Subject: Take-out robot for 180-ton presses

Hello,

We are a specialist maker of automation for plastics moulders and sell through press dealers. They keep asking for a top-entry servo take-out robot for 180-ton injection presses. It should lift part and sprue out of the open mould and lay them on a conveyor beside the press. We expect to sell 400 a year.

It bolts to the fixed platen's top: six 1/2-13 UNC holes, 32 mm deep, in two rows of three, with the rows 340 mm apart and the holes at 75 mm pitch. The mould's centre is 400 mm below that face. Measured from the middle of this pattern, the arm must work anywhere from 300 to 650 mm toward the moving platen. It must take the tool's middle 500 mm below the platen top, and lay parts down 1.2 m to the side of the mould's centre. Parts leave the mould upright and must lie flat on the belt.

Payload is 5 kg including the tool. With the part stripped by 100 mm, the arm may be in the mould for 1.5 s; a full cycle may take 7 s. Parts must land within 0.5 mm, also after a tool change.

Space is tight. The crane leaves 2.0 m above the platen, and the hopper starts 320 mm behind the middle of the pattern. Nothing may stand on the floor, controls included. Dealers fit it with a small hoist, so keep it under 250 kg.

Supply is 230 V single phase, 3.2 kW at most, and air at 6 bar. The hall reaches 40 °C. The press speaks EUROMAP 67. With power and air off, the parked arm must stay up even if one thing that holds it gives way.

We need a works cost of no more than 11,000 euros, with little money tied up in tooling.

Regards

---

**What the press asks for**

I measure from the middle of the platen's screw pattern, with heights from the platen top. With the tool turned upright, its middle parks at 300 mm and must reach -500 mm, so the vertical stroke is at least 800 mm. The depth stroke is at least 350 mm and the sideways one 1,200 mm. I build 900, 500 and 1,500 mm.

The moving masses are estimates: 11 kg for the outer mast stage, 14 kg for the inner one with payload, 38 kg for all that moves in depth, and 82 kg for all that traverses.

**One post and a cantilever beam**

A second post would shorten the span, but nothing may stand on the floor. So one welded riser carries a beam that reaches out over the aisle. The control box hangs on its root.

The beam is a 150 x 150 x 5 steel tube. With 82 kg about 1.54 m beyond the column, it sags 804 x 1,540³ / (3 x 210,000 x 10.2 million) = 0.46 mm. A 10 mm wall would roughly halve that, but adds about 46 kg to an estimated 235 kg and breaks the 250 kg limit. The closed section also resists the twist of the arm standing off to one side. The sag repeats, so it is taught into the positions.

At a traverse end stop, 202 J over 50 mm gives a mean 4.0 kN, 650 mm above the platen. That is 2.6 kN m at the foot. Weight adds about 1.7 kN m. Three screws with a 385 mm lever share this at 3.7 kN each. An end stop of the depth axis asks more: 54 J over 15 mm is 3.6 kN, 866 mm up, which two screws with a 167 mm lever take at 9.3 kN each. It also twists the riser with 3.6 x 1.54 = 5.5 kN m. Column, welds and the screws' tightening have to be worked out for this before release.

**Depth without hitting the hopper**

A ram sliding through the carriage would be light at its tip. But with guides 150 mm apart, its tail would lie at least 75 + 350 = 425 mm back when drawn in, and the hopper starts at 320 mm. So the depth beam, called the kick beam, is fixed to the carriage and the arm runs along it. The rearmost point is then the control box, at 282 mm.

The kick beam is an 80 x 130 aluminium extrusion. The arm's 373 N at full reach bends it about 0.09 mm. Its four carriage blocks stand 200 mm apart along the traverse rails, astride the beam, so that all four share its moment.

**A mast that fits under the crane**

A single mast needs 1,035 mm to the guide plate's top, 800 mm of stroke, 40 mm of overrun and 100 mm of absorber: 1,975 mm parked, and 2,015 mm at its upper stop. That is too high. Two stages side by side, the inner one toward the riser, joined by a belt that doubles the stroke, park at 1,760 mm and stop at 1,800 mm. The price is a belt, two idlers and a second guide.

**Drives**

All three servos turn at 3,000 rpm through 5:1 planetary reducers, taken at 95 % efficiency.

- Traverse: 750 W, 2.39 N m. On a 30 mm pinion radius this gives 378 N rated, 1,135 N peak and 1.88 m/s. Peak force accelerates 82 kg at 13.8 m/s². I use a rack, because with the motor on the carriage a belt would need two idlers beside the pulley that bend its steel cords backward.
- Kick: 400 W, 1.27 N m. A 30-tooth pulley gives 252 N rated, 758 N peak and 1.5 m/s. The belt runs between the rails. At 15 m/s² the arm needs 570 N.
- Vertical: 750 W again, on a 24 mm pinion radius. It gives 473 N rated, 1,419 N peak, and 3.0 m/s at the tool. Weight pulls (11 + 2 x 14) x 9.81 = 383 N at the rack. Accelerating the tool at 20 m/s² asks (11 + 4 x 14) x 10 + 383 = 1,053 N.

The larger reducer is rated at 110 N m against 34 N m at peak, the smaller at 40 against 18 N m.

The mould visit takes 0.42 s down and 0.49 s up for 800 mm, as the loaded start is held to 10 m/s² to spare the wrist, 2 x 0.16 s for 100 mm and about 0.2 s to grip: 1.4 s, before rotor inertia and settling.

**Stopping and holding**

Each servo axis passes a limit switch 5 mm beyond its stroke and then meets a hydraulic absorber. The traverse brings 82 x 1.88² / 2 + 1,135 x 0.05 = 202 J to a 250 J absorber. The kick brings 54 J to one of 59 J.

The vertical motor's 5 N m brake holds 5 x 5 / 0.024 = 1,042 N. When air fails or the motors lose torque, a sprung pin also shoots under a catch on the inner stage, as its valve hangs on the contact that feeds the brake. If the brake slips, the pin holds both stages through the belt. If the belt breaks, the pin holds the inner stage and the brake the outer one.

**Turning the part flat**

A 40 mm air cylinder pushes a crank with a 40 mm lever at both ends of its 90° swing. At 6 bar that is 754 N x 0.04 m = 30 N m. Five kilograms at the cup lips, 228 mm from the pin, ask 11 N m standing still and 23 N m when a lift starts at 10 m/s². A fourth servo would cost more and add weight at the fastest point.

The tool comes off by four screws, once its tubes and switch lead are unplugged. Its two dowels, 5 and 6 mm, let it go on one way only and bring it back to its place.

**Making 400 a year**

The cost aim rules out expensive tools. Riser and beam are laser-cut and sawn steel, welded; the rail pads carry 3 mm of stock and are milled in one clamping afterwards, so weld distortion doesn't reach the rails. The carriage is sand-cast A356 with 2° draft, ribbed from the kick beam to its feet. A die-casting tool would not pay at this volume.

Three extrusions give the kick beam and the stages their closed sections, and machining is left to seats, slots and holes. Covers are 1.5 mm sheet, bent without special tools. The two end caps are vacuum-formed ABS. One idler, one axle and one belt jaw each serve three places, and two axes share a reducer and a 750 W motor size.

Guides, racks, motors, absorbers, air parts and switchgear are bought.

**Lines to a moving arm**

The harness leaves the box, runs beside the beam behind a panel and enters the traverse chain, with a bend radius of 120 mm. The vertical motor's cables and the air tubes go on through a 75 mm kick chain; the wrist's lines continue through a 55 mm arm chain and down inside the inner stage. Valves and ejector ride under the hood, which keeps the tubes to the tool short. A fan draws hall air through the control box by way of a filter mat.

**Building and servicing it**

Riser and beam are machined, painted, dowelled and bolted. Rails, rack and blocks follow. The carriage with kick beam and traverse drive is built on a bench and lowered onto the blocks. Then come the kick drive, the guide plate, the two stages, wrist, tool, chains and hood. The control box hangs on two hooks while its screws go in.

The kick belt is open and both ends lie in one jaw, so it is changed with the drive in place. The hood lifts off over the cables once its earth wire is undone.

**Check against the brief**

- Platen interface: met in its hole pattern; the screws enter 30.8 mm of the 32 mm. The buyer has yet to confirm that the thread runs that deep; if not, they must be shorter.
- Arm position 300 to 650 mm: met, 260 to 760 mm.
- Tool's middle 500 mm down: met, 600 mm.
- Lay-down at 1.2 m: met, 1.4 m.
- Parts laid flat: met, 90° swing.
- Payload 5 kg: met by drives and wrist, by the figures above; the cups' grip on an upright part, which may weigh 4.4 kg beside a tool of about 0.6 kg, is to be tested. Four 40 mm cups of 42 N would hold it by friction with only about 0.5 x 168 = 84 N, against up to 4.4 x 19.8 = 87 N as a lift starts. So the cups measure 60 mm: by their area they pull 42 x (60 / 40)² = 94 N each, and hold 0.5 x 376 = 188 N, 2.2 times the load.
- 1.5 s in the mould: to be tested; 1.4 s calculated.
- 7 s cycle: to be tested. Just holding arm and payload takes 81 % of the vertical motor's rated force, so over the conveyor the controller holds the ramps to 5 m/s² at the tool. That asks (11 + 4 x 14) x 2.5 + 383, about 550 N, instead of 1,053 N.
- Placing within 0.5 mm: to be tested, with the beam's settling time. A tool change adds at most about 0.1 mm at the cups, as the dowels have at most 0.04 mm of play.
- 2.0 m headroom: met, 1,800 mm at the upper stop.
- Hopper at 320 mm: met, 282 mm.
- Nothing on the floor: met.
- 250 kg: estimated at 235 kg; to be weighed.
- 230 V, 3.2 kW: met on continuous ratings; the motors give 1.9 kW and the 24 V supply 120 W, which leaves 1.18 kW for losses. Axes accelerating together would exceed it in short peaks: at peak force and full speed, traverse and kick alone would take 1,135 x 1.88 + 758 x 1.5 = 3,271 W before losses. So the controller lets only one axis speed up at a time, and no other while the arm rises, which may lengthen the cycle. One motor then gives at most 3 x 750 = 2,250 W, which beside the 24 V supply leaves 830 W for losses; these peaks are to be tested.
- 6 bar: met for the wrist, 30 N m against 23 N m; the ejector's vacuum is to be tested with the cups.
- 40 °C: to be tested.
- EUROMAP 67: provided on its own board; to be tested on a press.
- Parked arm stays up: met with power and air off; if brake or belt fails, the inner stage settles 12 mm onto the pin.
- 11,000 euros: not costed; pieces, bought parts and tooling have to be priced before release. The shared parts, sand casting, bent sheet and formed caps serve it.

Some weak spots remain. The lock pin catches only from 12 mm below the parked height upward; if the belt breaks lower down, or while the pin is drawn, the inner stage drops onto buffers, and a slipping brake then lets both stages down. That could strike someone reaching under the arm, so a guard carried by press and conveyor must close off the space below it, its gate locked until the arm is parked and the pin is out. This need is missed: the panels and their brackets have to be worked out for the buyer's press and conveyor, and so has the gate's lock with its wiring. The model below doesn't have this guard, which must be there before release. Before anyone reaches into the mould through the press's own gates, the arm must be parked or propped; the prop isn't in the model yet, and the manual must call for it. Whether buffers and stop blocks stand the inner stage's fall, 14 x 9.81 x 0.49 = 67 J, is still to be calculated. Traverse and kick have no holding brakes, so for service their transport screws must go in. The kick absorber has only 8 % in reserve, on an estimated mass and without the motor's rotor: once the arm is weighed, it needs a larger absorber or a lower speed if that is used up.

design.py (build123d, millimetres) builds the pieces and their assembly, and ends with product, the parts list, where each made piece names the folder of its shop programs. Its other words: bodies: what moves as one, the first standing still; joins: how the copies of a body hold; joints: a tree, each at 0 in the pose drawn; stops: copies that meet at the end of a range; loops: pins that close a linkage; couples: gears, screws, belts and cables; followers: pushed along until they touch; cables: drawn only; order: each copy with the way it comes from, and how far; show: about six seconds of the product at work; stands: false if it is held, hung or bolted down; mounted: what a wall, door or bench holds; bends: pressed aside as the other moves; part_of: the larger machine; yearly: how many are made in a year; spec: the ratings, loads, sizes and flows of such a product; drives: what moves each axis; tools: tool points with their payload; tolerances: datums, sizes and fits that matter, by piece. Part 1 of 6:

FILE: design.py
"""Top-entry servo take-out robot for a 180-ton moulding press.

x runs along the traverse beam toward its free end, y toward the moving platen, z up from the top of the fixed platen.
The whole is then lifted by LIFT, so that the tips of the screws in the platen are its lowest point.
"""

import math
from collections import defaultdict, namedtuple
from contextlib import contextmanager
from functools import cache

from build123d import *


UP, DOWN, OUT, IN, FAR, NEAR = (Vector(v) for v in ((0, 0, 1), (0, 0, -1), (1, 0, 0), (-1, 0, 0), (0, 1, 0), (0, -1, 0)))

# ---------------------------------------------------------------- standard parts

PITCH = {3: 0.5, 4: 0.7, 5: 0.8, 6: 1, 8: 1.25, 10: 1.5, 12: 1.75}  # metric coarse threads
CLEAR = {3: 3.4, 4: 4.5, 5: 5.5, 6: 6.6, 8: 9, 10: 11, 12: 13.5}  # ISO 273 medium
CAP_HEAD, KEY = {3: 5.5, 4: 7, 5: 8.5, 6: 10, 8: 13, 12: 18}, {3: 2.5, 4: 3, 5: 4, 6: 5, 8: 6, 12: 10}  # ISO 4762
BUTTON_HEAD = {3: (5.7, 1.65), 4: (7.6, 2.2), 5: (9.5, 2.75), 6: (10.5, 3.3)}  # ISO 7380
SUNK_HEAD = {3: 6.72}  # ISO 10642, 90 degrees
SCREW_STANDARDS = {"Cap": "ISO4762", "Button": "ISO7380", "Countersunk": "ISO10642"}
PLATEN_SCREW = (12.7, 50.8, 1.954)  # 1/2-13 UNC x 2 in
SINK = {4: 8, 5: 10, 6: 11}  # counterbores for ISO 4762 heads
G18, G18_PITCH, G18_CORE = 9.73, 0.907, 8.8  # G1/8 pipe thread
PILOT_PLAY, LEAD_IN = 0.03, 0.5  # of a reducer's pilot in its bore; the chamfer at a seat's mouth
EDGE_BREAK = 0.4  # on the open edges of heavy plates; cut sheet is tumbled or brushed
CLINCH_HOLE = 5.4  # for M4 self-clinching nuts
STANDOFF_HOLE = 4.2  # for M3 self-clinching standoffs
DOWEL_D, DOWEL_TIGHT = 10, 0.03  # an m6 pin is pressed into a seat that is reamed so much under size
DOWEL_PLAY, DOWEL_POSITION = 0.03, 0.02  # the piece that goes onto a pair of pins is reamed so much over size; the zone that each hole of a pair lies in
DOWEL_SEAT, DOWEL_SLIP = DOWEL_D - DOWEL_TIGHT, DOWEL_D + DOWEL_PLAY
SENSOR_HOLE, SENSOR_NUT, SENSOR_GAP, SHORT_SENSOR, LONG_SENSOR, ZONE_SENSOR = 8.5, 4, 1.2, 30, 50, 70  # M8 x 1 proximity switches, set by their nuts to half their range
Clip = namedtuple("Clip", "bore reach")  # rubber-lined P-clips; reach: from the cable to the screw
LEAD_CLIP, KICK_CLIP, ARM_CLIP = Clip(4, 11), Clip(7, 12), Clip(16, 15)
CLIP_WALL, CLIP_LEGS, CLIP_WIDE = 2.3, 1.6, 12
TERMINAL_T, TERMINAL_L, TERMINAL_BARREL, EARTH_NUT = 0.8, 12, 4, 5  # M5 ring terminals and toothed nuts

Guide = namedtuple("Guide", "wide high waist screw hole head sink total gap block_wide block_long steel_long along across deep")
GUIDE_25 = Guide(23, 22, 16.6, 6, 7, 11, 9, 40, 5.5, 48, 84, 58, 35, 35, 8)  # profile rails and blocks, ISO 12090
GUIDE_20 = Guide(20, 17.5, 14.6, 5, 6, 9.5, 8.5, 30, 4.6, 44, 77.5, 50.5, 36, 32, 6)
GUIDE_15 = Guide(15, 15, 11, 4, 4.5, 7.5, 5.3, 28, 4.3, 34, 61.4, 39.4, 26, 26, 5)
RAIL_PITCH, RAIL_END = 60, 15
SEAT, SEAT_PLAY, SEAT_R = 1, 0.1, 5.5  # every rail lies in a milled groove, whose flank is its shoulder
BLOCK_SEAT, BLOCK_SEAT_R = 2, 6.5  # the blocks of kick and arm lie against milled shoulders too

Belt = namedtuple("Belt", "pitch wide back land tooth root tip")  # back and land from the pitch line; a tooth's height and widths
BELT_5M = Belt(5, 15, 1.2, 0.6, 2, 2.8, 1.6)  # HTD, with steel cords; it is never bent backward
MODULE, PRESSURE_ANGLE, BACKLASH = 1.5, 20, 0.08  # hardened racks and pinions, DIN 867
TOOTH_PITCH, DEDENDUM = math.pi * MODULE, 1.25 * MODULE
RACK, RACK_LINE, RACK_HOLE, RACK_SINK, RACK_BOLT_PITCH = 17, 15.5, 7, 6, 125  # its side; pitch line and screws from its back
Rack = namedtuple("Rack", "teeth bolts pinion")
TRAVERSE_RACK, MAST_RACK = Rack(368, 14, 40), Rack(122, 5, 32)
PINION_W, PINION_L, PINION_HUB = 20, 40, 36  # it is a little longer than its shaft, so that the end washer draws it against the shoulder
END_WASHER, SHAFT_TAP = (6.6, 28, 3), 16

Servo = namedtuple("Servo", "side pilot circle shaft reach long screw")
SERVO_750 = Servo(80, 70, 90, 19, 35, 130, 6)  # 750 W, 2.39 N m
SERVO_BRAKED = SERVO_750._replace(long=175)
SERVO_400 = Servo(60, 50, 70, 14, 30, 110, 5)  # 400 W, 1.27 N m
Reducer = namedtuple("Reducer", "side pilot circle shaft reach long screw key servo")
REDUCER_90 = Reducer(90, 80, 100, 20, 45, 100, 6, 6, SERVO_750)  # planetary
REDUCER_60 = Reducer(60, 50, 70, 14, 40, 75, 5, 5, SERVO_400)
MOTOR_FLANGE, MOTOR_PLUG, CLAMP_HUB, CLAMP_SCREW_OFF, CLAMP_SCREW_SEAT, CLAMP_SCREW_Z = 8, 16, 24, 4, 5, 16
GEAR_RATIO, GEAR_YIELD, SERVO_RPM, OVERLOAD = 5, 0.95, 3000, 3
PULLEY_TEETH, PULLEY_HUB, PULLEY_RIM = 30, 33, 52  # the kick pulley and the three idlers
HUB_LONG, PULLEY_FLANGE, PULLEY_PLAY, KEY_PROUD, PILOT_LONG, SHAFT_SHOULDER = 8, 1.5, 2, 2, 5, 6

BEARING_BORE, BEARING_OD, BEARING_WIDE, BEARING_SPLIT = 15, 32, 9, (20.4, 21)  # 6002
BEARING_SEAT, AXLE_D = BEARING_OD + 0.03, BEARING_BORE - 0.02  # both rings slide in with retaining compound
END_IDLER_WIDE, IDLER_SHOULDER = BELT_5M.wide + PULLEY_PLAY + 2 * PULLEY_FLANGE, 28
AXLE_COLLAR, AXLE_COLLAR_D, AXLE_TIP, AXLE_BORE = 2, 19.5, 3, 8.5
CLIP_GROOVE, EYE_GROOVE, CLIP_SLOT = 14.3, 11.5, 1.1  # DIN 471 for shafts of 15 and 12
LOOP_OFF = AXLE_COLLAR + END_IDLER_WIDE / 2  # a belt's middle from the face that carries its idlers
BUFFER_D, BUFFER_HIGH, BUFFER_STUD = 20, 15, 10

# Beyond each end of its working stroke an axis passes a limit switch, runs free to a hydraulic absorber, and ends on that absorber's stop collar.
Absorber = namedtuple("Absorber", "thread stroke long rod flats joules free")
TRAVERSE_ABSORBER = Absorber(27, 50, 125, 8, 36, 250, 35)  # 82 kg at 1.88 m/s and the drive's peak force bring 202 J
KICK_ABSORBER = Absorber(20, 15, 75, 6, 26, 59, 11)  # 38 kg at 1.5 m/s bring 54 J
MAST_ABSORBER = Absorber(27, 25, 100, 8, 36, 147, 15)  # it stops both stages against their weight and the drive's peak force
ABSORBER_NUT, ABSORBER_PITCH, ABSORBER_PLAY, ABSORBER_WALL, PLUNGER_HEAD, PLUNGER_GUIDE = 8, 1.5, 0.5, 3, 8, 20
LIMIT_PAST = 5  # a limit switch answers so far beyond the working stroke

Chain = namedtuple("Chain", "pitch high wide radius links")  # plastic energy chains
TRAVERSE_CHAIN = Chain(62.5, 42, 80, 120, 22)
KICK_CHAIN = Chain(48, 35, 60, 75, 12)
ARM_CHAIN = Chain(42, 28, 42, 55, 22)
CHAIN_WALL, LINK_SWING = 3, (-1, 46)

# ---------------------------------------------------------------- riser and traverse beam

FOOT_L, FOOT_W, FOOT_T, FOOT_STOCK = 430, 184, 20, 5  # its sole is faced after welding
PLATEN_BOLTS_X, PLATEN_BOLTS_Y, PLATEN_HOLE = (-170, 170), (-75, 0, 75), 14.5  # six 1/2-13 UNC screws
LIFT = UP * (PLATEN_SCREW[1] - FOOT_T)
COLUMN, COLUMN_T = 165, 10
JOINT_L, JOINT_W, JOINT_T, JOINT_Z = 230, 184, 19, 354  # the two plates between riser and beam
JOINT_BOLTS_X, JOINT_BOLTS_Y = (-99, 99), (-66, -22, 22, 66)
JOINT_DOWEL_POSITION = 0.03  # the zone that each of their dowel holes lies in
COLUMN_H = JOINT_Z - JOINT_T - FOOT_T

BEAM, BEAM_WALL, BEAM_R = 150, 5, 8
BEAM_Z, BEAM_ROOT, BEAM_END, ROOT_MITRE = 470, -320, 1875, 60
BEAM_TOP, BEAM_MID = BEAM_Z + BEAM, BEAM_Z + BEAM / 2
NECK_H = BEAM_Z - JOINT_Z - JOINT_T
END_PLATE_T, ROOT_PLATE_T = 5, 3
PAD_W, PAD_T, PAD_SEAT, PAD_STOCK, RAIL_Y = 30, 13, 4, 3, 45  # the pads are welded on with stock, and milled in one set-up
TRAVERSE_RAIL_X, TRAVERSE_RAIL_HOLES = 845, 34
TRAVERSE_RAIL_Z = BEAM_TOP + PAD_T - PAD_SEAT
TRAVERSE_WORK = (-1450, 50)
CARRIAGE_X, KICK_X, BLOCK_SPAN = 1330, 1569, 200  # the pinion and the kick beam's middle; the guide blocks stand astride that beam
TRAVERSE_PINION_Y, TRAVERSE_RACK_X, TRAVERSE_RACK_Z = -32, CARRIAGE_X - 148 * TOOTH_PITCH, 662
RACK_PAD_T, RACK_SHOULDER, RACK_PAD_CHORD, RACK_PAD_FOOT, RACK_PAD_R = 15, 3, 12, 26, 10  # it stands on a foot under each screw

ABSORBER_Y, ABSORBER_Z, LUG_T, LUG_W, LUG_FOOT, LUG_BACK = 97, 650, 20, 44, 565, 36  # on the beam's far side
STRIKER, STRIKER_BOLTS = (50, 30, 52), (-16, 16)
BOSS_D, BOSS_H, EYES_X, TRAVERSE_LOCK_X = 35, 25, (-330, 1800), 1695  # M12, for two eye bolts and the transport screw
ZONE_SWITCH, FLAG_X, FLAG_Y, FLAG_TOP = (1190, -11), (540, 1335), (-26, -17, -2), 650  # it sees the flag while the arm is outside the press
FLAG_BOLTS_X, FLAG_BOLT_Y = (560, 810, 1060, 1310), -21.5

TRAY_X, TRAY_Y, TRAY_T, TRAY_LIP = (765, 1845), (-195, -10), 2, 14
TRAY_BOLTS_X, TRAY_BOLT_Y = (800, 1325, 1815), -45
TRAY_ARMS_X, TRAY_ARM_BOLTS_Y, TRAY_ARM_Y, TRAY_ARM_W, TRAY_ARM_T = (1060, 1600), (-55, -22), (-188, -10), 30, 6
SHEET = 1.5  # covers
TROUGH_X, TROUGH_OUT, TROUGH_Z, TROUGH_BOLTS_X, TROUGH_BOLT_Z = (-165, 1060), 125, (535, 560, 608), (-140, 250, 640, 1035), 545
PANEL_X, PANEL_FOOT_X, PANEL_Y, PANEL_TOP, PANEL_KNEE = (105, 935), (275, 755), -195, 610, 522
PANEL_BOLTS_X = (310, 515, 720)
Cover = namedtuple("Cover", "x top bolts switches switch_z")
ROOT_COVER = Cover((-298, -85), 682, (-275, -105), (-284, -250), 646)  # with the inner limit switch and the home switch
DOG_X, DOG_L, DOG_T, DOG_W, DOG_FOOT = ROOT_COVER.switches[0] - TRAVERSE_WORK[0] + LIMIT_PAST, 100, 2, 28, 623  # it holds either limit switch through the overrun
DOG_BOLTS, DOG_BOLT_Y = (35, 85), -52
RAIL_COVER = Cover((530, 1775), 666, (550, 850, 1150, 1450, 1755), (DOG_X + DOG_L + TRAVERSE_WORK[1] + LIMIT_PAST,), 627)  # with the outer limit switch, which the guide blocks pass above
LEAD_CLIP_X = RAIL_COVER.bolts[2]  # this screw also holds that switch's lead
COVER_Z, COVER_BOLT_Z, COVER_LIP = 596, 604, 7
COVER_SWITCH_Y = -RAIL_Y - GUIDE_25.block_wide / 2 - SENSOR_GAP  # all three switches see the dog, which is in line with the guide blocks' sides
CAP_WALL, CAP_DRAFT, CAP_R = 2.7, 4, 14
BEAM_CAP, BEAM_CAP_BOLTS = (156, 156, 28), (-50, 50)
TRAVERSE_CHAIN_Y, TRAVERSE_CHAIN_X = -150, (975, 1520)  # its fixed and its moving pin

# ---------------------------------------------------------------- control box

BOX_X, BOX_Y, BOX_Z = -470, -65, 694  # middle of the wall that faces the beam
BOX_D, BOX_W, BOX_H, BOX_LIP, BOX_R = 200, 430, 421, 22, 3
BRACKET_T, BRACKET_REACH, BRACKET_Z = 6, 165, (545, 615)
BOX_BOLTS_Y, BOX_BOLTS_Z, BOX_STAYS_Y, BOX_STAY_Z = (-45, 45), (560, 600), (-240, -10), 882
HOOKS_Y, HOOK_T, HOOK_W, HOOK_Z, HOOK_PLAY = (-60, 60), 5, 15, (-12, 25), 0.4  # the box hangs on the bracket while its screws go in
LID_BOLTS_Y, LID_BOLTS_Z = (-206, 206), (-150, 150)
BOARD_PLATE_W, BOARD_PLATE_H, BOARD_PLATE_T, BOARD_PLATE_OFF = 380, 396, 6, 10
HARNESS_GLAND, FLOOR_GLANDS_Y, FLOOR_GLAND_X = (-120, 640), (-20, 15, 50, 85), -525
Gland = namedtuple("Gland", "thread entry flats high bore nut_flats nut_high")
BIG_GLAND, SMALL_GLAND = Gland(40, 14, 53, 46, 32, 50, 9.5), Gland(20, 8, 25, 27, 13, 26, 6)
REGULATOR_AT, REGULATOR_BOLTS, REGULATOR_PORT = (-200, 690), (-16, 16), 32
FAN, FAN_T, FAN_BOLTS, FAN_AT, VENT_AT, MAT_T = 92, 25, 82.5, (-590, 836), (-600, 560), 10  # air comes in low through a mat, and leaves high on the far side
STOP_AT, STOP_DEEP, PANEL_HOLE = (-200, 660), 45, 22.3
HANDLE, HANDLE_PEG, HANDLE_SHAFT, HANDLE_SOCKET = 65, 20, 6, 10  # the main switch: a lockable handle on the lid turns the breaker by a square shaft, EN 60204-1
Unit = namedtuple("Unit", "wide high deep ports")  # switchgear with a screw ear above and below
AMPLIFIER, CONTROLLER, SUPPLY, RESISTOR = Unit(55, 160, 135, 4), Unit(40, 140, 105, 4), Unit(50, 125, 105, 2), Unit(40, 140, 20, 2)
FILTER, BREAKER, CONTACTOR, SAFETY_RELAY = Unit(45, 80, 45, 2), Unit(36, 80, 70, 2), Unit(45, 70, 80, 2), Unit(24, 90, 105, 3)
EAR, EAR_T, PLUG_OUT = 6, 3, 14
AMPLIFIERS_AT = [(42, 785), (-26, 785), (-94, 785)]
CONTROLLER_AT, SUPPLY_AT, RESISTOR_AT = (-152, 785), (-207, 785), (100, 785)
FILTER_AT, BREAKER_AT, CONTACTOR_AT, SAFETY_RELAY_AT, STOP_RELAY_AT = (-230, 556), (-184, 556), (-138, 548), (-98, 554), (-72, 554)
RELAY_BOARD, RELAY_BOARD_AT, VALVE_BOARD, BOARD_T, BOARD_INSET, STANDOFF = (160, 110), (-572, 600), (110, 80), 1.6, 5, 15  # the first on the box's far wall
RELAY_BOARD_PLUGS = {"press": (-34, 47), "press safety": (36, 47), "safety": (72, 0), "fan": (-55, -45), "controller": (0, -45), "interlock": (45, -45)}
VALVE_BOARD_PLUGS = {"controller": (0, -32), "valves": (48, -13), "ejector": (48, 13), "wrist": (26, 29), "interlock": (37, 31), **{f"switch {k + 1}": (-40 + 8 * k, 31) for k in range(8)}}
EARTHS_Y, EARTH_Z = (-243, -225, -207, -189, -171), 640  # on the mounting plate: to floor, lid and beam, from the mains, and to the hood
FLOOR_EARTH, LID_EARTH, BEAM_EARTH = (-610, -243), (-225, 780), (-440, 570)

# ---------------------------------------------------------------- traverse carriage and hood

DECK_X, DECK_W, DECK_Z, DECK_WEB, DECK_RIM, RIM_W = (1140, 1720), 164, 706, 12, 18, 8
WING_W, WING_Y, STRIKER_DROP = 96, 120, 20  # the deck widens under the kick beam, and carries the striker there
DRAFT, CAST_FILLET = 2, 2
DECK_FOOT, RIB_W, DATUM_W, DATUM_H = (56, 48), 30, 7, 5  # ribs take the kick beam's moment to the feet; the near feet have a shoulder for their blocks
ROOT_BOLTS_X, ROOT_BOLTS_Y = (1550, 1590), (-RAIL_Y, 0, RAIL_Y)
HOOD_X, HOOD_Y, HOOD_TOP, HOOD_BEVEL, HOOD_R = (1135, 1527), (-205, 40), 985, 65, 10
BASE_T, BASE_LIP, BASE_BOLTS_X, BASE_BOLTS_Y = 4, 32, (1160, 1415), (-60, 18)
HOOD_BOLTS_X, HOOD_BOLT_Z = (1190, 1450), 729
HOOD_WINDOW_Y, HOOD_WINDOW_TOP = 15, 925  # in the outer end; like the port it is open below, so that the hood lifts off its cables
SIGHT_SLOT, SIGHT_SLOT_W = ((1146, 757), (1184, 757), (1184, 742)), 8  # hooked, by the hood's corner, in front of the valve board's lamps
HOOD_PORT = (1420, 850, 24)  # in the rear wall, for the kick motor's cables
TRIM_W, TRIM_T, TRIM_FROM = 6, 1.2, 775  # edge trim on port and window
POST_W, POST_T, POST_FOOT, POST_CLIP_Z, POST_BOLTS = 30, 5, 32, 862, (-5, 5)  # two posts clamp the motor cables before they leave the hood
KICK_CABLES_Y, ARM_CABLES_AT = 12, (1455, -48)
BASE_EARTHS, HOOD_EARTH = ((1444, -88), (1230, -92)), (-40, 800)  # from the box, and on to the hood
VALVE_BOARD_AT, MANIFOLD_AT, EJECTOR_AT = (1195, -145), (1325, -163), (1325, -108)
MANIFOLD, EJECTOR = (120, 56, 46), (100, 22, 60)

# ---------------------------------------------------------------- kick axis

Section = namedtuple("Section", "x y walls")  # an extruded box, its walls toward -x, +x, -y and +y
KICK_SECTION = Section(80, 130, (9, 5, 8, 8))  # its y stands upright
KICK_FACE, KICK_Y, KICK_Z = KICK_X - KICK_SECTION.x / 2, (-70, 960), DECK_Z + KICK_SECTION.y / 2
KICK_TOP, KICK_EYE_Y, KICK_LOCK_Y = DECK_Z + KICK_SECTION.y, 600, -72  # M12 for the third eye bolt; an M6 transport screw holds the kick plate
KICK_RAILS, KICK_RAIL_Y, KICK_RAIL_HOLES, KICK_BLOCKS = (-52, 52), 508, 15, (-75, 75)
KICK_PULLEY_Y, KICK_IDLER_Y, ADJUST = 85, 915, 6
ARM_Y, KICK_WORK = 390, (-130, 370)
BRIDGE_L, BRIDGE_W, BRIDGE_H, BRIDGE_T, BRIDGE_GAP, BRIDGE_BOLTS = 64, 82, 46, 10, 60, (20, 35.5)
KICK_ABSORBER_Z, KICK_STOPS_Y, KICK_STOP_T, KICK_STOP_L, KICK_STOP_EAR = 866, (72, 926), 16, 70, 18  # the absorbers' brackets, by their far faces
KICK_STOP_BOLTS_X, KICK_STOP_BOLTS_Y = (-22, 22), (-58, -27)
PLUG_T, PLUG_SPIGOT, PLUG_PLAY, PLUG_BOLT, PLUG_SINK, PLUG_LEAD = 10, 15, 0.6, 8, 7, 0.4  # a spigot is drawn against one wall of its extrusion
SLIDER_L, SLIDER_W, SLIDER_T, SLIDER_AXLE = 36, 20, 15, 12  # tension blocks
KICK_CAP, KICK_CAP_X, KICK_CAP_BOLTS = (144, 144, 40), 1545, (-42, 42)
KICK_TRAY_X, KICK_TRAY_Y, KICK_TRAY_Z, KICK_TRAY_BOLT_X, KICK_TRAY_BOLTS_Y = (1545, 1686), (130, 790), (683, 780), 1585, (160, 360, 560, 760)
KICK_DOG_Y, KICK_DOG_L, KICK_DOG_H, KICK_DOG_FOOT, KICK_DOG_BOLTS = (-32, -2), 35, 16, 27, (8, 20)  # it stands well out beyond the guide blocks, and holds a limit switch through the overrun
KICK_SWITCH_Z, HOME_INSET = 695, 22
KICK_SWITCHES_Y = tuple(ARM_Y + y for y in (KICK_DOG_Y[0] + KICK_WORK[0] - LIMIT_PAST, KICK_DOG_Y[0] + KICK_WORK[0] + HOME_INSET, KICK_DOG_Y[1] + KICK_WORK[1] + LIMIT_PAST))
KICK_CHAIN_X, KICK_CHAIN_Y = 1648, (470, ARM_Y - 50)

PLATE_T, PLATE_W, PLATE_Z = 18, 230, (685, 1035)  # kick plate, faced on both sides
BACK_SEAT = KICK_FACE + SEAT - GUIDE_20.total
PLATE_BACK = BACK_SEAT + BLOCK_SEAT
PLATE_FRONT, PLATE_MID = PLATE_BACK - PLATE_T, PLATE_BACK - PLATE_T / 2
FRONT_SEAT = PLATE_FRONT + BLOCK_SEAT
BACK_SHOULDER_Z, FRONT_SHOULDER_Y = KICK_Z + KICK_RAILS[1] + GUIDE_20.block_wide / 2, GUIDE_20.block_wide / 2
JAW_L, JAW_T, JAW_Y, JAW_BOLTS_X, JAW_BOLT_Y, GROOVE_W, GROOVE_DEEP = 70, 9, (-10.5, -8, 9, 16), (-25, 0, 25), 12.5, 3, 2.2  # y: lip, belt, heel
JAW_NIP = 0.2  # the belt's web is squeezed so much when lip and heel seat
KICK_CARRIER, KICK_CARRIER_BOLTS = (27, 16), (-8, 8)
CARRIER_T = 5
KICK_CHAIN_CARRIER_Y, KICK_CHAIN_CARRIER_BOLTS = (-102, -58), ((-92, -68), 885)
ARM_LINES_X, ARM_LINES_Z = 1555, 900  # where the arm's lines cross the kick plate's back

# ---------------------------------------------------------------- vertical arm (y from the arm's middle)

FIRST_SECTION, FIRST_Z, FIRST_LIP = Section(50, 60, (8, 9, 4.5, 4.5)), (450, 1750), (16, 8)  # the lip carries the rack
SECOND_SECTION, SECOND_Z = Section(50, 64, (6, 7, 6, 6)), (345, 1260)  # above the wrist
FIRST_FACE = FRONT_SEAT - GUIDE_20.total + SEAT
FIRST_X = FIRST_FACE - FIRST_SECTION.x / 2
SECOND_FACE = FIRST_FACE - FIRST_SECTION.x + BLOCK_SEAT - GUIDE_15.total + SEAT
SECOND_X = SECOND_FACE - SECOND_SECTION.x / 2
STAGE_WORK = (-450, 0)  # of each stage; the tool moves twice as far
FIRST_BLOCKS_Z, FIRST_RAIL_Z, FIRST_RAIL_HOLES = (735, 955), 1070, KICK_RAIL_HOLES
SECOND_BLOCKS_Z, SECOND_RAIL_Z, SECOND_RAIL_HOLES = (500, 620), 790, 13
MAST_RACK_Y, MAST_PINION_Z = 25, 965
MAST_RACK_Z = MAST_PINION_Z + 48 * TOOTH_PITCH
DOUBLING_X, DOUBLING_IDLERS_Z, POST_Y, POST_Z, TIP_CLAMP_Z = FIRST_X - 2, (505, 1695), (-60, -32), 950, 1085
MAST_STOP, MAST_STOP_BACK, MAST_STOP_BOLTS = (52, 50, 50), 20, (19, 17)  # the blocks that hold the arm's absorbers
STOP_BLOCK, STOP_BLOCK_Y, STOP_BLOCK_Z = (22, 20, 45), (-19, 19), 705  # they catch the second stage if its belt breaks
STOP_BLOCK_BOLTS, STOP_BLOCK_SINK, STOP_BUFFER_X = (-37, -23), 8.5, 12
GUARD_H, GUARD_W, GUARD_Y, GUARD_BOLTS_Z = 96, 56, (-68, -32, 15), (-28, 28)
GUARDS_Z = (FIRST_Z[0] - PLUG_T + GUARD_H / 2, FIRST_Z[1] + PLUG_T - GUARD_H / 2)
SWITCH_Y, ARM_SWITCHES_Z = -18, (860, 906)  # upper and lower limit, so far apart that neither dog reaches the other's switch
LIMIT_DOG_L, LIMIT_DOG_W, LIMIT_DOG_BOLTS = 45, 12, (-14, 14)  # each holds its switch through the overrun, and passes under the guide blocks
DOGS_Z = (ARM_SWITCHES_Z[0] - STAGE_WORK[1] - LIMIT_PAST - LIMIT_DOG_L / 2, ARM_SWITCHES_Z[1] - STAGE_WORK[0] + LIMIT_PAST + LIMIT_DOG_L / 2)
LOCK_Z, LOCK_STROKE, LOCK_BOLTS, LOCK_BORE, LOCK_PIN_D, LOCK_PIN_L, LOCK_STUD = 982, 10, 11, 12, 11.94, 29, 9
LOCK_SPACER = 15  # sets the cylinder back, so that the shot pin still fills the lock arm's bore
LOCK_ARM_Y, LOCK_ARM_Z, LOCK_ARM_NOSE, LOCK_ARM_BOLTS_Z, UP_SWITCH_Z = (-84, -68), (960, 1026), 21, (970, 1016), 1014
LOCK_SAG = 12  # the pin shoots under the catch wherever the tool stands higher than this below home
CATCH_Z, CATCH, CATCH_FLANGE, CATCH_BOLTS = LOCK_Z + LOCK_BORE / 2 + LOCK_SAG, (14, 30, 45), (42, 10), (-14, 14)  # on the second stage; the arm-up switch sees it too
LOCK_SIDE, LOCK_LONG, LOCK_ROD, LOCK_PROUD, LOCK_PORT = 35.5, 47, 10, 6, 6  # compact cylinder, ISO 21287
ARM_CHAIN_X, ARM_CHAIN_Y, ARM_CHAIN_Z = 1424, 84, (810, 1055)
CHAIN_POST, CHAIN_POST_HOLE = (40, 20), 4.8
TIP_BOLTS_X, TIP_BOLTS_Z, TIP_CARRIER_T, TIP_CARRIER_WALL = (-10, 10), (-15, 15), 8, 12
TIP_CHAIN_BOLTS_X, TIP_CHAIN_BOLTS_Z, TIP_CHAIN_CARRIER_Z = (-2, 12), (-42, -18), (-52, -8)
HOSE_HOLE, HOSE_IN_Z, HOSE_OUT, GROMMET_WALL = 25, 950, (10, 510), 2.5
SENSOR_BOX, SENSOR_BOX_AT, SENSOR_BOX_EAR = (24, 68, 18), (14, 402), 4  # on the second stage, with a socket for each switch of wrist and tool
SENSOR_SOCKETS, SENSOR_PLUG = (-22, -8, 6, 23), 12

# ---------------------------------------------------------------- wrist and tool (from the wrist pin)

WRIST_Z, WRIST_SWING, CRANK = 300, 90, 40  # the crank pin stands CRANK back and CRANK up
BODY_T, BODY_BOSS, BODY_SPIGOT, BODY_BOLTS_X, BODY_BOLTS_Z = 48, 15, 40, (-9, 9), (57, 75)
BODY_X = SECOND_X + (SECOND_SECTION.walls[0] - SECOND_SECTION.walls[1]) / 2
PIN_D, PIN_HEAD, PIN_HEAD_T, PIN_TAP = 16, 22, 3, 15
PIN_PLAY, PIN_TIGHT, PIN_FLOAT, PIN_FILLET = 0.04, 0.03, 0.3, 0.5  # the wrist's three pins are pressed into the aluminium, and the steel runs on them
EYE_D, EYE_HEAD, EYE_HEAD_T, EYE_FLOAT, EYE_TIP = 12, 15, 2, 0.2, 3
BUSH_OD, BUSH_TIGHT, BUSH_L, BUSH_FLANGE, BUSH_FLANGE_T = 22, 0.04, 16, 28, 3  # ISO 2795, r7 outside
LEG_T, LEG_W, LEG_L, LEG_LOBE, LEG_WAIST, LEG_BOLTS = 18, 48, 125, 12, 60, (-8, 8)
LEG_X = BODY_X - BODY_T / 2 - BUSH_FLANGE_T - LEG_T  # its outer face
STUD, STUD_D, STUD_L, STOP_BOLT_X = 24, 10, 40, -15  # the stop stud stands STUD back and STUD down
EYE_W, CYLINDER_L, CYLINDER_BORE, CYLINDER_D, CYLINDER_CAP, CYLINDER_ROD = 15.8, 260, 40, 42, 46, 14
CYLINDER_TANG, CYLINDER_END, PISTON_L = 18, 24, 24
WRIST_PORTS, WRIST_PORT_OUT, REED_SWITCHES_Z = (-30, -158), 38, (-58, -130)
CYLINDER_X, PIVOT_Z = LEG_X - (EYE_W + EYE_FLOAT) / 2, WRIST_Z + CRANK + CYLINDER_L
PIVOT_BLOCK_Y, PIVOT_BLOCK_Z, PIVOT_BOLTS_Y, PIVOT_BOLTS_Z, PIVOT_SINK = (-54, 24), (-14, 38), (-15, 15), (-2, 28), 6.5
TOOL_PLATE, TOOL_PLATE_T, TOOL_BOLTS = 80, 12, (-27, 27)
LEG_DOWEL, LEG_DOWELS, TOOL_DOWELS, TOOL_DOWEL_L = 5, (-18, 18), {5: -32, 6: 32}, 16  # the tool's two dowels differ, so that it goes on one way only
FRAME_T, CUPS, FRAME_LOBE, FRAME_CORE = 5, (-60, 60), 14, 40  # the tool, which is changed with the mould and comes off by four screws
GRIPPER_Y, GRIPPER_DROP, GRIPPER_W = -47, 50, 36  # it lies on its side, well behind the cups' lips, with its jaws round a sprue in the middle
GRIPPER_BOLTS, GRIPPER_HIGH, GRIPPER_PORT, JAW_PINS, JAW_PIVOT, JAW_SWING = (-10, 10), 32, 10, (-7, 7), 6, 15
HANGER_T, HANGER_BOLT_Y, HANGER_SLOT = 3, -68, 14  # the gripper's bracket is set in slots
DISTRIBUTOR, DISTRIBUTOR_X, ELBOW = (24, 40, 16), 8, (21, 13)
STEM_D, STEM_COLLAR, STEM_COLLAR_D, STEM_L, STEM_BORE = 12, 50, 18, 20, 4.2
STEM_PITCH, STEM_TAP, STEM_PORT = 1.25, 7, (8.5, 40)
TOOL_Z = WRIST_Z - LEG_L - TOOL_PLATE_T


# ---------------------------------------------------------------- features that recur


def grid(xs, ys, zs):
    """Every point of the given coordinates; each is one number or several."""
    xs, ys, zs = (v if isinstance(v, (tuple, list)) else (v,) for v in (xs, ys, zs))
    return [Vector(x, y, z) for x in xs for y in ys for z in zs]


def pair(half, about=0):
    return about - half, about + half


def row(count, pitch, about=0):
    return [about + (k - (count - 1) / 2) * pitch for k in range(count)]


def less(values, datum):
    return tuple(v - datum for v in values)


def shifted(points, by):
    return [p + Vector(by) for p in points]


def facing(point, way, across=None):
    """A place at the point, with its z along the way."""
    return Plane(origin=Vector(point), z_dir=way, x_dir=across or (FAR if abs(way.X) > 0.5 else OUT)).location


def moved(points, place):
    return [(place * Location(p)).position for p in points]


def turned_by(way, place):
    return (place * Location(way)).position - place.position


def slab(xs, ys, zs, mode=Mode.ADD):
    with Locations((sum(xs) / 2, sum(ys) / 2, sum(zs) / 2)):
        Box(abs(xs[1] - xs[0]), abs(ys[1] - ys[0]), abs(zs[1] - zs[0]), mode=mode)


def rounds(points, way, d, length, mode=Mode.ADD):
    with Locations(*[facing(p, way) for p in points]):
        Cylinder(d / 2, length, align=(Align.CENTER, Align.CENTER, Align.MIN), mode=mode)


def holes(points, way, d, depth):
    rounds(points, way, d, depth, Mode.SUBTRACT)


def blind_holes(points, way, d, depth, core, drilled):
    holes(points, way, d, depth)
    holes(points, way, core, drilled)
    with Locations(*[facing(p + way * drilled, way) for p in points]):
        Cone(core / 2, 0, 0.3 * core, align=(Align.CENTER, Align.CENTER, Align.MIN), mode=Mode.SUBTRACT)


def blind_taps(points, way, m, depth):
    """Threads, over a tap drill that goes three pitches further and ends in its point."""
    blind_holes(points, way, m, depth, round(m - PITCH[m] + 0.01, 1), depth + 3 * PITCH[m])


def blind_seats(points, way, d, depth):
    """Reamed seats for dowels."""
    blind_holes(points, way, d, depth, round(d - 0.2, 1), depth + 0.5)


def lead_ins(points, way, d):
    with Locations(*[facing(p, way) for p in points]):
        Cone(d / 2 + LEAD_IN, d / 2 - 1, LEAD_IN + 1, align=(Align.CENTER, Align.CENTER, Align.MIN), mode=Mode.SUBTRACT)


def pilot_bore(points, way, reducer, depth):
    holes(points, way, reducer.pilot + PILOT_PLAY, depth)
    lead_ins(points, way, reducer.pilot + PILOT_PLAY)


def counterbores(points, way, m, depth, sink):
    holes(points, way, CLEAR[m], depth)
    holes(points, way, SINK[m], sink)


def countersinks(points, way, m, depth):
    holes(points, way, CLEAR[m], depth)
    with Locations(*[facing(p, way) for p in points]):
        Cone(SUNK_HEAD[m] / 2, 0, SUNK_HEAD[m] / 2, align=(Align.CENTER, Align.CENTER, Align.MIN), mode=Mode.SUBTRACT)


def slots(points, way, along, d, travel, depth):
    for p in points:
        with BuildSketch(facing(p, way, along)) as slot:
            SlotCenterToCenter(travel, d)
        extrude(slot.sketch, amount=depth, dir=way, mode=Mode.SUBTRACT)


def seat_size(guide, count):
    return rail_length(count) + 2 * SEAT_R + 1, guide.wide + SEAT_PLAY


def milled_seat(middle, way, along, size, radius, depth):
    with BuildSketch(facing(middle, way, along)) as seat:
        RectangleRounded(*size, radius)
    extrude(seat.sketch, amount=depth, dir=way, mode=Mode.SUBTRACT)


def rail_seat(middle, way, along, guide, count):
    milled_seat(middle, way, along, seat_size(guide, count), SEAT_R, SEAT)


def rail_length(count):
    return (count - 1) * RAIL_PITCH + 2 * RAIL_END


def strip(path, t, radius=None):
    """The section of a bent sheet: path is the middle of the metal, radius the inner one."""
    with BuildSketch() as section:
        with BuildLine() as middle:
            FilletPolyline(*path, radius=(radius or t) + t / 2)
        trace(middle.line, line_width=t)
    return section.sketch.clean()


def hexagon(flats, z0, z1, mode=Mode.ADD):
    with BuildSketch(Plane.XY.offset(z0)) as six:
        RegularPolygon(flats / 2, 6, major_radius=False)
    extrude(six.sketch, amount=z1 - z0, mode=mode)


def disc(d, z0, z1, mode=Mode.ADD):
    rounds([(0, 0, min(z0, z1))], UP, d, abs(z1 - z0), mode)


def turned(*profile):
    """Half a section through the z axis, from (radius, z) corners."""
    with BuildSketch(Plane.XZ) as half:
        Polygon(*profile, align=None)
    return half.sketch


def cavity(section):
    """The inside of an extruded box, from its middle: x and y extents."""
    a, b, c, d = section.walls
    return (a - section.x / 2, section.x / 2 - b), (c - section.y / 2, section.y / 2 - d)


def box_section(section):
    xs, ys = cavity(section)
    with BuildSketch() as box:
        RectangleRounded(section.x, section.y, 3)
        with Locations((sum(xs) / 2, sum(ys) / 2)):
            RectangleRounded(xs[1] - xs[0], ys[1] - ys[0], 2, mode=Mode.SUBTRACT)
    return box.sketch


def pinion_radius(rack):
    return rack.pinion * MODULE / 2


def rack_bolts(rack, middle=0):
    return row(rack.bolts, RACK_BOLT_PITCH, middle)


def with_overrun(work, absorber):
    """All that an axis can do: its working stroke, and on to the stop collars."""
    return work[0] - absorber.free - absorber.stroke, work[1] + absorber.free + absorber.stroke


def bolt_square(circle):
    return pair(circle / 2 * math.cos(math.radians(45)))


def block_bolts(guide, centres_along, centres_across):
    """Where the screws of guide blocks lie: along the rail, and across it."""
    return [c + s for c in centres_along for s in pair(guide.along / 2)], [c + s for c in centres_across for s in pair(guide.across / 2)]


def chain_end_bolts(chain):
    """The two screws of a chain's end link: how far behind its pin, and across."""
    return chain.pitch * 0.7, pair(chain.wide / 2 - 3 * CHAIN_WALL - 2)


def clip_height(clip):
    """Of the cable's middle, over the face that the clip lies on."""
    return clip.bore / 2 + CLIP_WALL


def board_holes(size):
    return pair(size[0] / 2 - BOARD_INSET), pair(size[1] / 2 - BOARD_INSET)


LOOP_R, BELT_WEB = PULLEY_TEETH * BELT_5M.pitch / (2 * math.pi), BELT_5M.back + BELT_5M.land
LOOP_TURN = math.degrees(1 / LOOP_R)  # of a loop's wheel, for each millimetre of belt
LOOP_BACK, LOOP_LAND = LOOP_R + BELT_5M.back, LOOP_R - BELT_5M.land  # the faces of a loop's strand, from the loop's middle
JAW_FACE = LOOP_LAND + JAW_NIP
DOUBLING_Y = -FIRST_SECTION.y / 2 - LOOP_OFF
TRAVERSE_RANGE, KICK_RANGE, STAGE_RANGE = with_overrun(TRAVERSE_WORK, TRAVERSE_ABSORBER), with_overrun(KICK_WORK, KICK_ABSORBER), with_overrun(STAGE_WORK, MAST_ABSORBER)
TRAVERSE_ENDS = [KICK_X + travel + edge for travel, edge in zip(TRAVERSE_RANGE, pair(STRIKER[0] / 2))]  # where the absorbers' stop collars lie
KICK_ENDS = [ARM_Y + travel + edge for travel, edge in zip(KICK_RANGE, pair(PLATE_W / 2))]
MAST_ENDS = [edge - travel for travel, edge in zip(STAGE_RANGE[::-1], PLATE_Z)]
BLOCKS_X = pair(BLOCK_SPAN / 2, KICK_X)
TRAVERSE_RACK_Y = TRAVERSE_PINION_Y + pinion_radius(TRAVERSE_RACK) + RACK_LINE  # its back
MAST_PINION_AT = (MAST_RACK_Y + RACK_LINE + pinion_radius(MAST_RACK), MAST_PINION_Z)
KICK_CHAIN_TOP = DECK_Z + 2 * KICK_CHAIN.radius  # the face that the kick chain's moving end lies on
ARM_CHAIN_FACE = ARM_CHAIN_X - 2 * ARM_CHAIN.radius + ARM_CHAIN.high / 2  # likewise for the arm chain


# ================================================================ made pieces: riser and beam


def make_riser_foot():
    with BuildPart() as foot:
        with BuildSketch():
            RectangleRounded(FOOT_L, FOOT_W, 12)
        extrude(amount=FOOT_T)
        holes(grid(PLATEN_BOLTS_X, PLATEN_BOLTS_Y, 0), UP, PLATEN_HOLE, FOOT_T)
    return foot.part


def column_plate(width):
    with BuildPart() as plate:
        slab(pair(width / 2), (0, COLUMN_H), pair(COLUMN_T / 2))
    return plate.part


@cache
def make_riser_flange():
    return column_plate(COLUMN)


def make_riser_web():
    return column_plate(COLUMN - 2 * COLUMN_T)


def joint_plate(bolt_hole, dowel_hole, vent):
    """z = 0 is the machined face, and the plate lies below it."""
    with BuildPart() as plate:
        with BuildSketch():
            RectangleRounded(JOINT_L, JOINT_W, 10)
        extrude(amount=-JOINT_T)
        holes(grid(JOINT_BOLTS_X, JOINT_BOLTS_Y, 0), DOWN, bolt_hole, JOINT_T)
        holes(grid(JOINT_BOLTS_X, 0, 0), DOWN, dowel_hole, JOINT_T)
        if vent:
            holes(grid(0, 0, 0), DOWN, vent, JOINT_T)
    return plate.part


def make_riser_top():
    return joint_plate(CLEAR[12], DOWEL_SEAT, None)


def make_beam_flange():
    return joint_plate(12, DOWEL_SLIP, 9)


def beam_section():
    with BuildSketch() as tube:
        RectangleRounded(BEAM, BEAM, BEAM_R)
        RectangleRounded(BEAM - 2 * BEAM_WALL, BEAM - 2 * BEAM_WALL, BEAM_R - BEAM_WALL, mode=Mode.SUBTRACT)
    return tube.sketch


def make_beam_neck():
    with BuildPart() as neck:
        extrude(beam_section(), amount=NECK_H)
    return neck.part


ROOT_FACE = Plane(origin=(BEAM_ROOT, 0, 0), x_dir=FAR, z_dir=(-math.cos(math.radians(ROOT_MITRE)), 0, -math.sin(math.radians(ROOT_MITRE))))


def make_beam_tube():
    side, low, high = -BEAM / 2, -BEAM / 2, BEAM / 2
    with BuildPart() as tube:
        extrude(Plane.YZ.offset(BEAM_ROOT - BEAM) * beam_section(), amount=BEAM_END - BEAM_ROOT + BEAM)
        split(bisect_by=ROOT_FACE, keep=Keep.BOTTOM)
        holes(grid(ROOT_COVER.bolts + RAIL_COVER.bolts, side, COVER_BOLT_Z - BEAM_MID), FAR, 4, BEAM_WALL)
        holes(grid(TROUGH_BOLTS_X, side, TROUGH_BOLT_Z - BEAM_MID), FAR, 5, BEAM_WALL)
        holes(grid(PANEL_BOLTS_X + TRAY_BOLTS_X, TRAY_BOLT_Y, low) + grid(TRAY_ARMS_X, TRAY_ARM_BOLTS_Y, low), UP, 5, BEAM_WALL)
        holes(grid(FLAG_BOLTS_X, FLAG_BOLT_Y, high), DOWN, 4, BEAM_WALL)
    return tube.part


def make_root_plate():
    with BuildPart() as plate:
        with BuildSketch():
            RectangleRounded(BEAM - BEAM_WALL, (BEAM - BEAM_WALL) / math.cos(math.radians(ROOT_MITRE)), BEAM_R)
        extrude(amount=ROOT_PLATE_T)
    return plate.part


def make_end_plate():
    with BuildPart() as plate:
        with BuildSketch():
            RectangleRounded(BEAM - BEAM_WALL, BEAM - BEAM_WALL, BEAM_R - BEAM_WALL / 2)
        extrude(amount=END_PLATE_T)
        holes(grid(BEAM_CAP_BOLTS, BEAM_CAP_BOLTS, 0), UP, 4, END_PLATE_T)
    return plate.part


@cache
def make_rail_pad():
    ends = pair(rail_length(TRAVERSE_RAIL_HOLES) / 2)
    with BuildPart() as pad:
        slab(ends, pair(PAD_W / 2), (0, PAD_T))
        slab(ends, pair((GUIDE_25.wide + SEAT_PLAY) / 2), (PAD_T - PAD_SEAT, PAD_T), Mode.SUBTRACT)
        holes(grid(row(TRAVERSE_RAIL_HOLES, RAIL_PITCH), 0, 0), UP, GUIDE_25.screw, PAD_T)
    return pad.part


RACK_PAD_H, RACK_PAD_X = TRAVERSE_RACK_Z - BEAM_TOP, pair(TRAVERSE_RACK.teeth * TOOTH_PITCH / 2)


def rack_pad_blank(stock):
    """A comb that stands on the beam; y = 0 is the rack's back."""
    with BuildPart() as blank:
        with BuildSketch(Plane.XZ.offset(-RACK_SHOULDER)):
            Rectangle(2 * RACK_PAD_X[1], RACK_PAD_H + RACK_SHOULDER + stock, align=(Align.CENTER, Align.MIN))
            with GridLocations(RACK_BOLT_PITCH, 0, TRAVERSE_RACK.bolts + 1, 1):
                RectangleRounded(RACK_BOLT_PITCH - RACK_PAD_FOOT, 2 * (RACK_PAD_H - RACK_PAD_CHORD), RACK_PAD_R, mode=Mode.SUBTRACT)
        extrude(amount=RACK_PAD_T)
    return blank.part


def make_rack_pad():
    with BuildPart() as pad:
        add(rack_pad_blank(0))
        slab(RACK_PAD_X, (-RACK_PAD_T, 0), (RACK_PAD_H, RACK_PAD_H + RACK_SHOULDER), Mode.SUBTRACT)
        blind_taps(grid(rack_bolts(TRAVERSE_RACK), -RACK_HOLE, RACK_PAD_H), DOWN, 5, 11)
    return pad.part


@cache
def make_absorber_lug():
    """Its origin lies on the absorber's axis."""
    half, foot = LUG_W / 2, LUG_FOOT - ABSORBER_Z
    with BuildPart() as lug:
        with BuildSketch(Plane.YZ) as side:
            Polygon((-half, foot), (-half / 3, foot), (half, -half), (half, half), (-half, half), align=None)
            fillet(side.vertices().filter_by_position(Axis.Y, -half, half), 10)
            Circle((TRAVERSE_ABSORBER.thread + ABSORBER_PLAY) / 2, mode=Mode.SUBTRACT)
        extrude(amount=LUG_T / 2, both=True)
    return lug.part


@cache
def make_lifting_boss():
    with BuildPart() as boss:
        disc(BOSS_D, 0, BOSS_H)
        disc(12, 0, BOSS_H, Mode.SUBTRACT)
    return boss.part


def make_zone_flag():
    """Its origin lies on the beam's top, at the flag's inner end."""
    (foot, lip, web), t, top = FLAG_Y, SHEET, FLAG_TOP - BEAM_TOP
    with BuildPart() as flag:
        extrude(Plane.YZ * strip([(foot, t / 2), (web, t / 2), (web, top - t / 2), (lip, top - t / 2)], t), amount=FLAG_X[1] - FLAG_X[0], dir=OUT)
        holes(grid(less(FLAG_BOLTS_X, FLAG_X[0]), FLAG_BOLT_Y, 0), UP, CLEAR[4], t)
    return flag.part


def make_box_bracket():
    half = BEAM / 2 + BRACKET_T / 2
    with BuildPart() as bracket:
        extrude(strip([(BRACKET_REACH, -half), (BRACKET_T / 2, -half), (BRACKET_T / 2, half), (BRACKET_REACH, half)], BRACKET_T, 8), amount=BRACKET_Z[1] - BRACKET_Z[0], dir=UP)
        holes(grid(0, BOX_BOLTS_Y, less(BOX_BOLTS_Z, BRACKET_Z[0])), OUT, 6, BRACKET_T)
        holes(grid(BEAM_EARTH[0] - BOX_X, -BEAM / 2, BEAM_EARTH[1] - BRACKET_Z[0]), NEAR, 5, BRACKET_T)
    return bracket.part

def make_chain_tray():
    """Its origin lies on the beam's underside, at the tray's inner end."""
    behind, across = chain_end_bolts(TRAVERSE_CHAIN)
    y = TRAY_Y[0] + TRAY_T / 2
    with BuildPart() as tray:
        extrude(Plane.YZ * strip([(TRAY_Y[1], -TRAY_T / 2), (y, -TRAY_T / 2), (y, -TRAY_LIP)], TRAY_T), amount=TRAY_X[1] - TRAY_X[0], dir=OUT)
        holes(grid(less(TRAY_BOLTS_X, TRAY_X[0]), TRAY_BOLT_Y, 0) + grid(less(TRAY_ARMS_X, TRAY_X[0]), TRAY_ARM_BOLTS_Y, 0), DOWN, CLEAR[5], TRAY_T)
        holes(grid(TRAVERSE_CHAIN_X[0] - behind - TRAY_X[0], less(across, -TRAVERSE_CHAIN_Y), 0), DOWN, CLEAR[4], TRAY_T)
    return tray.part


@cache
def make_tray_arm():
    with BuildPart() as arm:
        slab(pair(TRAY_ARM_W / 2), TRAY_ARM_Y, (-TRAY_ARM_T, 0))
        holes(grid(0, TRAY_ARM_BOLTS_Y, 0), DOWN, CLEAR[5], TRAY_ARM_T)
    return arm.part


def make_cable_trough():
    """Carries the switch leads along the beam's side; its origin lies on that side, level with its floor."""
    foot, _, top = less(TROUGH_Z, TROUGH_Z[1])
    out, t = BEAM / 2 - TROUGH_OUT + SHEET / 2, SHEET
    with BuildPart() as trough:
        extrude(Plane.YZ * strip([(-t / 2, foot), (-t / 2, t / 2), (out, t / 2), (out, top)], t), amount=TROUGH_X[1] - TROUGH_X[0], dir=OUT)
        holes(grid(less(TROUGH_BOLTS_X, TROUGH_X[0]), 0, TROUGH_BOLT_Z - TROUGH_Z[1]), NEAR, CLEAR[5], t)
    return trough.part


def make_duct_panel():
    """Hides the harness between the pedestal and the chain; its origin lies on the beam's underside."""
    t, (x0, x1), (f0, f1) = SHEET, less(PANEL_X, PANEL_X[0]), less(PANEL_FOOT_X, PANEL_X[0])
    top, knee, y, heel = PANEL_TOP - BEAM_Z, PANEL_KNEE - BEAM_Z, PANEL_Y + SHEET / 2, 8
    with BuildPart() as panel:
        extrude(Plane.YZ * strip([(TRAY_BOLT_Y + 15, -t / 2), (y, -t / 2), (y, top - t / 2), (-TROUGH_OUT - 1, top - t / 2)], t), amount=x1, dir=OUT)
        with BuildSketch(Plane.XZ) as side:
            Polygon((x0, top + 5), (x0, knee), (f0, heel), (f0, -5), (f1, -5), (f1, heel), (x1, knee), (x1, top + 5), align=None)
            fillet(side.vertices().filter_by_position(Axis.Y, knee - 1, knee + 1), 25)
        extrude(amount=-PANEL_Y, mode=Mode.INTERSECT)
        holes(grid(less(PANEL_BOLTS_X, PANEL_X[0]), TRAY_BOLT_Y, 0), DOWN, CLEAR[5], t)
    return panel.part


def side_cover(cover):
    """Shields the near rail; its origin lies on the beam's side."""
    top, y = cover.top - COVER_Z, -SHEET / 2
    with BuildPart() as sheet:
        extrude(Plane.YZ * strip([(y, 0), (y, top - COVER_LIP), (y - COVER_LIP, top)], SHEET), amount=cover.x[1] - cover.x[0], dir=OUT)
        holes(grid(less(cover.bolts, cover.x[0]), 0, COVER_BOLT_Z - COVER_Z), NEAR, CLEAR[4], SHEET)
        holes(grid(less(cover.switches, cover.x[0]), 0, cover.switch_z - COVER_Z), NEAR, SENSOR_HOLE, SHEET)
    return sheet.part


def make_rail_cover():
    return side_cover(RAIL_COVER)


def make_root_cover():
    return side_cover(ROOT_COVER)


def cap_body(size, wall, deeper=0):
    """A drafted cup's solid, grown by wall; z = 0 is the inside of its floor, and it opens downward."""
    wide, high, deep = size
    with BuildPart() as body:
        with BuildSketch(Plane.XY.offset(wall)):
            RectangleRounded(wide + 2 * wall, high + 2 * wall, CAP_R + wall)
        extrude(amount=-deep - wall - deeper, taper=-CAP_DRAFT)
        fillet(body.faces().sort_by(Axis.Z)[-1].edges(), 4 + wall)
    return body.part


def formed_cap(size, bolts):
    with BuildPart() as cap:
        add(cap_body(size, CAP_WALL))
        add(cap_body(size, 0, 1), mode=Mode.SUBTRACT)
        holes(bolts, UP, CLEAR[4], CAP_WALL)
    return cap.part


KICK_CAP_HOLES = grid(KICK_X - KICK_CAP_X + 15, KICK_CAP_BOLTS, 0)


def make_beam_cap():
    return formed_cap(BEAM_CAP, grid(BEAM_CAP_BOLTS, BEAM_CAP_BOLTS, 0))


def make_kick_cap():
    return formed_cap(KICK_CAP, KICK_CAP_HOLES)


# ================================================================ made pieces: control box (origin: middle of the wall that faces the beam)

BOX = Vector(BOX_X, BOX_Y, BOX_Z)
BOX_HOLES = grid(BOX_X, BOX_BOLTS_Y, BOX_BOLTS_Z)
STAY_HOLES = grid(BOX_X, BOX_STAYS_Y, BOX_STAY_Z)
REGULATOR_HOLES = grid(BOX_X, less(REGULATOR_BOLTS, -REGULATOR_AT[0]), REGULATOR_AT[1] + 30)
FAN_HOLES = grid(pair(FAN_BOLTS / 2, FAN_AT[0]), BOX_Y + BOX_W / 2, pair(FAN_BOLTS / 2, FAN_AT[1]))
MAT_HOLES = grid(pair(FAN_BOLTS / 2, VENT_AT[0]), BOX_Y - BOX_W / 2, pair(FAN_BOLTS / 2, VENT_AT[1]))
LID_HOLES = shifted(grid(-BOX_D, LID_BOLTS_Y, LID_BOLTS_Z), BOX)
GEAR_X = BOX_X - SHEET - BOARD_PLATE_OFF - BOARD_PLATE_T  # the face that the switchgear stands on
SWITCHGEAR = {
    "Amplifier 750 W": (AMPLIFIER, AMPLIFIERS_AT[0::2]), "Amplifier 400 W": (AMPLIFIER, AMPLIFIERS_AT[1:2]),
    "Motion controller": (CONTROLLER, [CONTROLLER_AT]), "Power supply": (SUPPLY, [SUPPLY_AT]), "Braking resistor": (RESISTOR, [RESISTOR_AT]),
    "Mains filter": (FILTER, [FILTER_AT]), "Breaker": (BREAKER, [BREAKER_AT]), "Contactor": (CONTACTOR, [CONTACTOR_AT]), "Safety relay": (SAFETY_RELAY, [SAFETY_RELAY_AT]),
    "Stop relay": (SAFETY_RELAY, [STOP_RELAY_AT]),
}
GEAR_HOLES = [p for unit, spots in SWITCHGEAR.values() for y, z in spots for p in grid(GEAR_X, y, pair(unit.high / 2 + EAR, z))]
RELAY_WALL = Vector(RELAY_BOARD_AT[0], BOX_Y + BOX_W / 2, RELAY_BOARD_AT[1])
RELAY_BOARD_HOLES = shifted(grid(board_holes(RELAY_BOARD)[0], 0, board_holes(RELAY_BOARD)[1]), RELAY_WALL)


def make_box_shell():
    t, y, x = SHEET, BOX_W / 2 - SHEET / 2, SHEET / 2 - BOX_D
    with BuildPart() as shell:
        extrude(Plane.XY.offset(-BOX_H / 2) * strip([(x, BOX_LIP - y), (x, -y), (-t / 2, -y), (-t / 2, y), (x, y), (x, y - BOX_LIP)], t, BOX_R - t), amount=BOX_H, dir=UP)
        holes(shifted(BOX_HOLES + STAY_HOLES, -BOX), IN, CLEAR[6], t)
        holes(shifted(grid(BOX_X, *HARNESS_GLAND), -BOX), IN, 40.5, t)
        holes(shifted(REGULATOR_HOLES, -BOX), IN, CLINCH_HOLE, t)
        holes(shifted(LID_HOLES, -BOX), OUT, CLINCH_HOLE, t)
        holes(shifted(FAN_HOLES, -BOX), NEAR, CLEAR[4], t)
        holes(shifted(MAT_HOLES, -BOX), FAR, CLEAR[4], t)
        holes(shifted(RELAY_BOARD_HOLES, -BOX), NEAR, STANDOFF_HOLE, t)
        slots(shifted(grid(FAN_AT[0], BOX_Y + BOX_W / 2, row(8, 9, FAN_AT[1])), -BOX), NEAR, OUT, 5, 62, t)  # air outlet
        slots(shifted(grid(VENT_AT[0], BOX_Y - BOX_W / 2, row(9, 9, VENT_AT[1])), -BOX), FAR, OUT, 5, 62, t)  # air inlet
    return shell.part


@cache
def make_box_hook():
    """Its origin lies on the box's wall, level with the bracket's upper edge."""
    (low, high), throat = HOOK_Z, BRACKET_T + HOOK_PLAY
    with BuildPart() as hook:
        with BuildSketch(Plane.XZ):
            Polygon((0, 0), (throat, 0), (throat, low + 3), (throat + 3, low), (HOOK_W, low), (HOOK_W, -low), (0, high), align=None)
        extrude(amount=HOOK_T / 2, both=True)
    return hook.part


def box_end(glands):
    with BuildPart() as end:
        with BuildSketch():
            with Locations((-BOX_D / 2, 0)):
                RectangleRounded(BOX_D, BOX_W, BOX_R)
        extrude(amount=SHEET)
        if glands:
            holes(grid(FLOOR_GLAND_X - BOX_X, less(glands, BOX_Y), 0), UP, 20.5, SHEET)
            holes(grid(FLOOR_EARTH[0] - BOX_X, FLOOR_EARTH[1] - BOX_Y, 0), UP, CLEAR[5], SHEET)
    return end.part


def make_box_roof():
    return box_end(())


def make_box_floor():
    return box_end(FLOOR_GLANDS_Y)


def make_box_lid():
    """Its flanges lap over roof and floor; its origin is the middle of its inner face."""
    t, z = SHEET, BOX_H / 2 + 2.5 * SHEET + 0.5
    with BuildPart() as lid:
        extrude(Plane.XZ * strip([(14, -z), (-t / 2, -z), (-t / 2, z), (14, z)], t), amount=BOX_W / 2, both=True)
        holes(grid(0, LID_BOLTS_Y, LID_BOLTS_Z), IN, CLEAR[4], t)
        holes(shifted(grid(BOX_X, *STOP_AT) + grid(BOX_X, *BREAKER_AT), -BOX), IN, PANEL_HOLE, t)
        holes(shifted(grid(BOX_X, *BREAKER_AT), UP * HANDLE_PEG - BOX), IN, CLEAR[3], t)
        holes(grid(0, LID_EARTH[0] - BOX_Y, LID_EARTH[1] - BOX_Z), IN, CLEAR[5], t)
    return lid.part
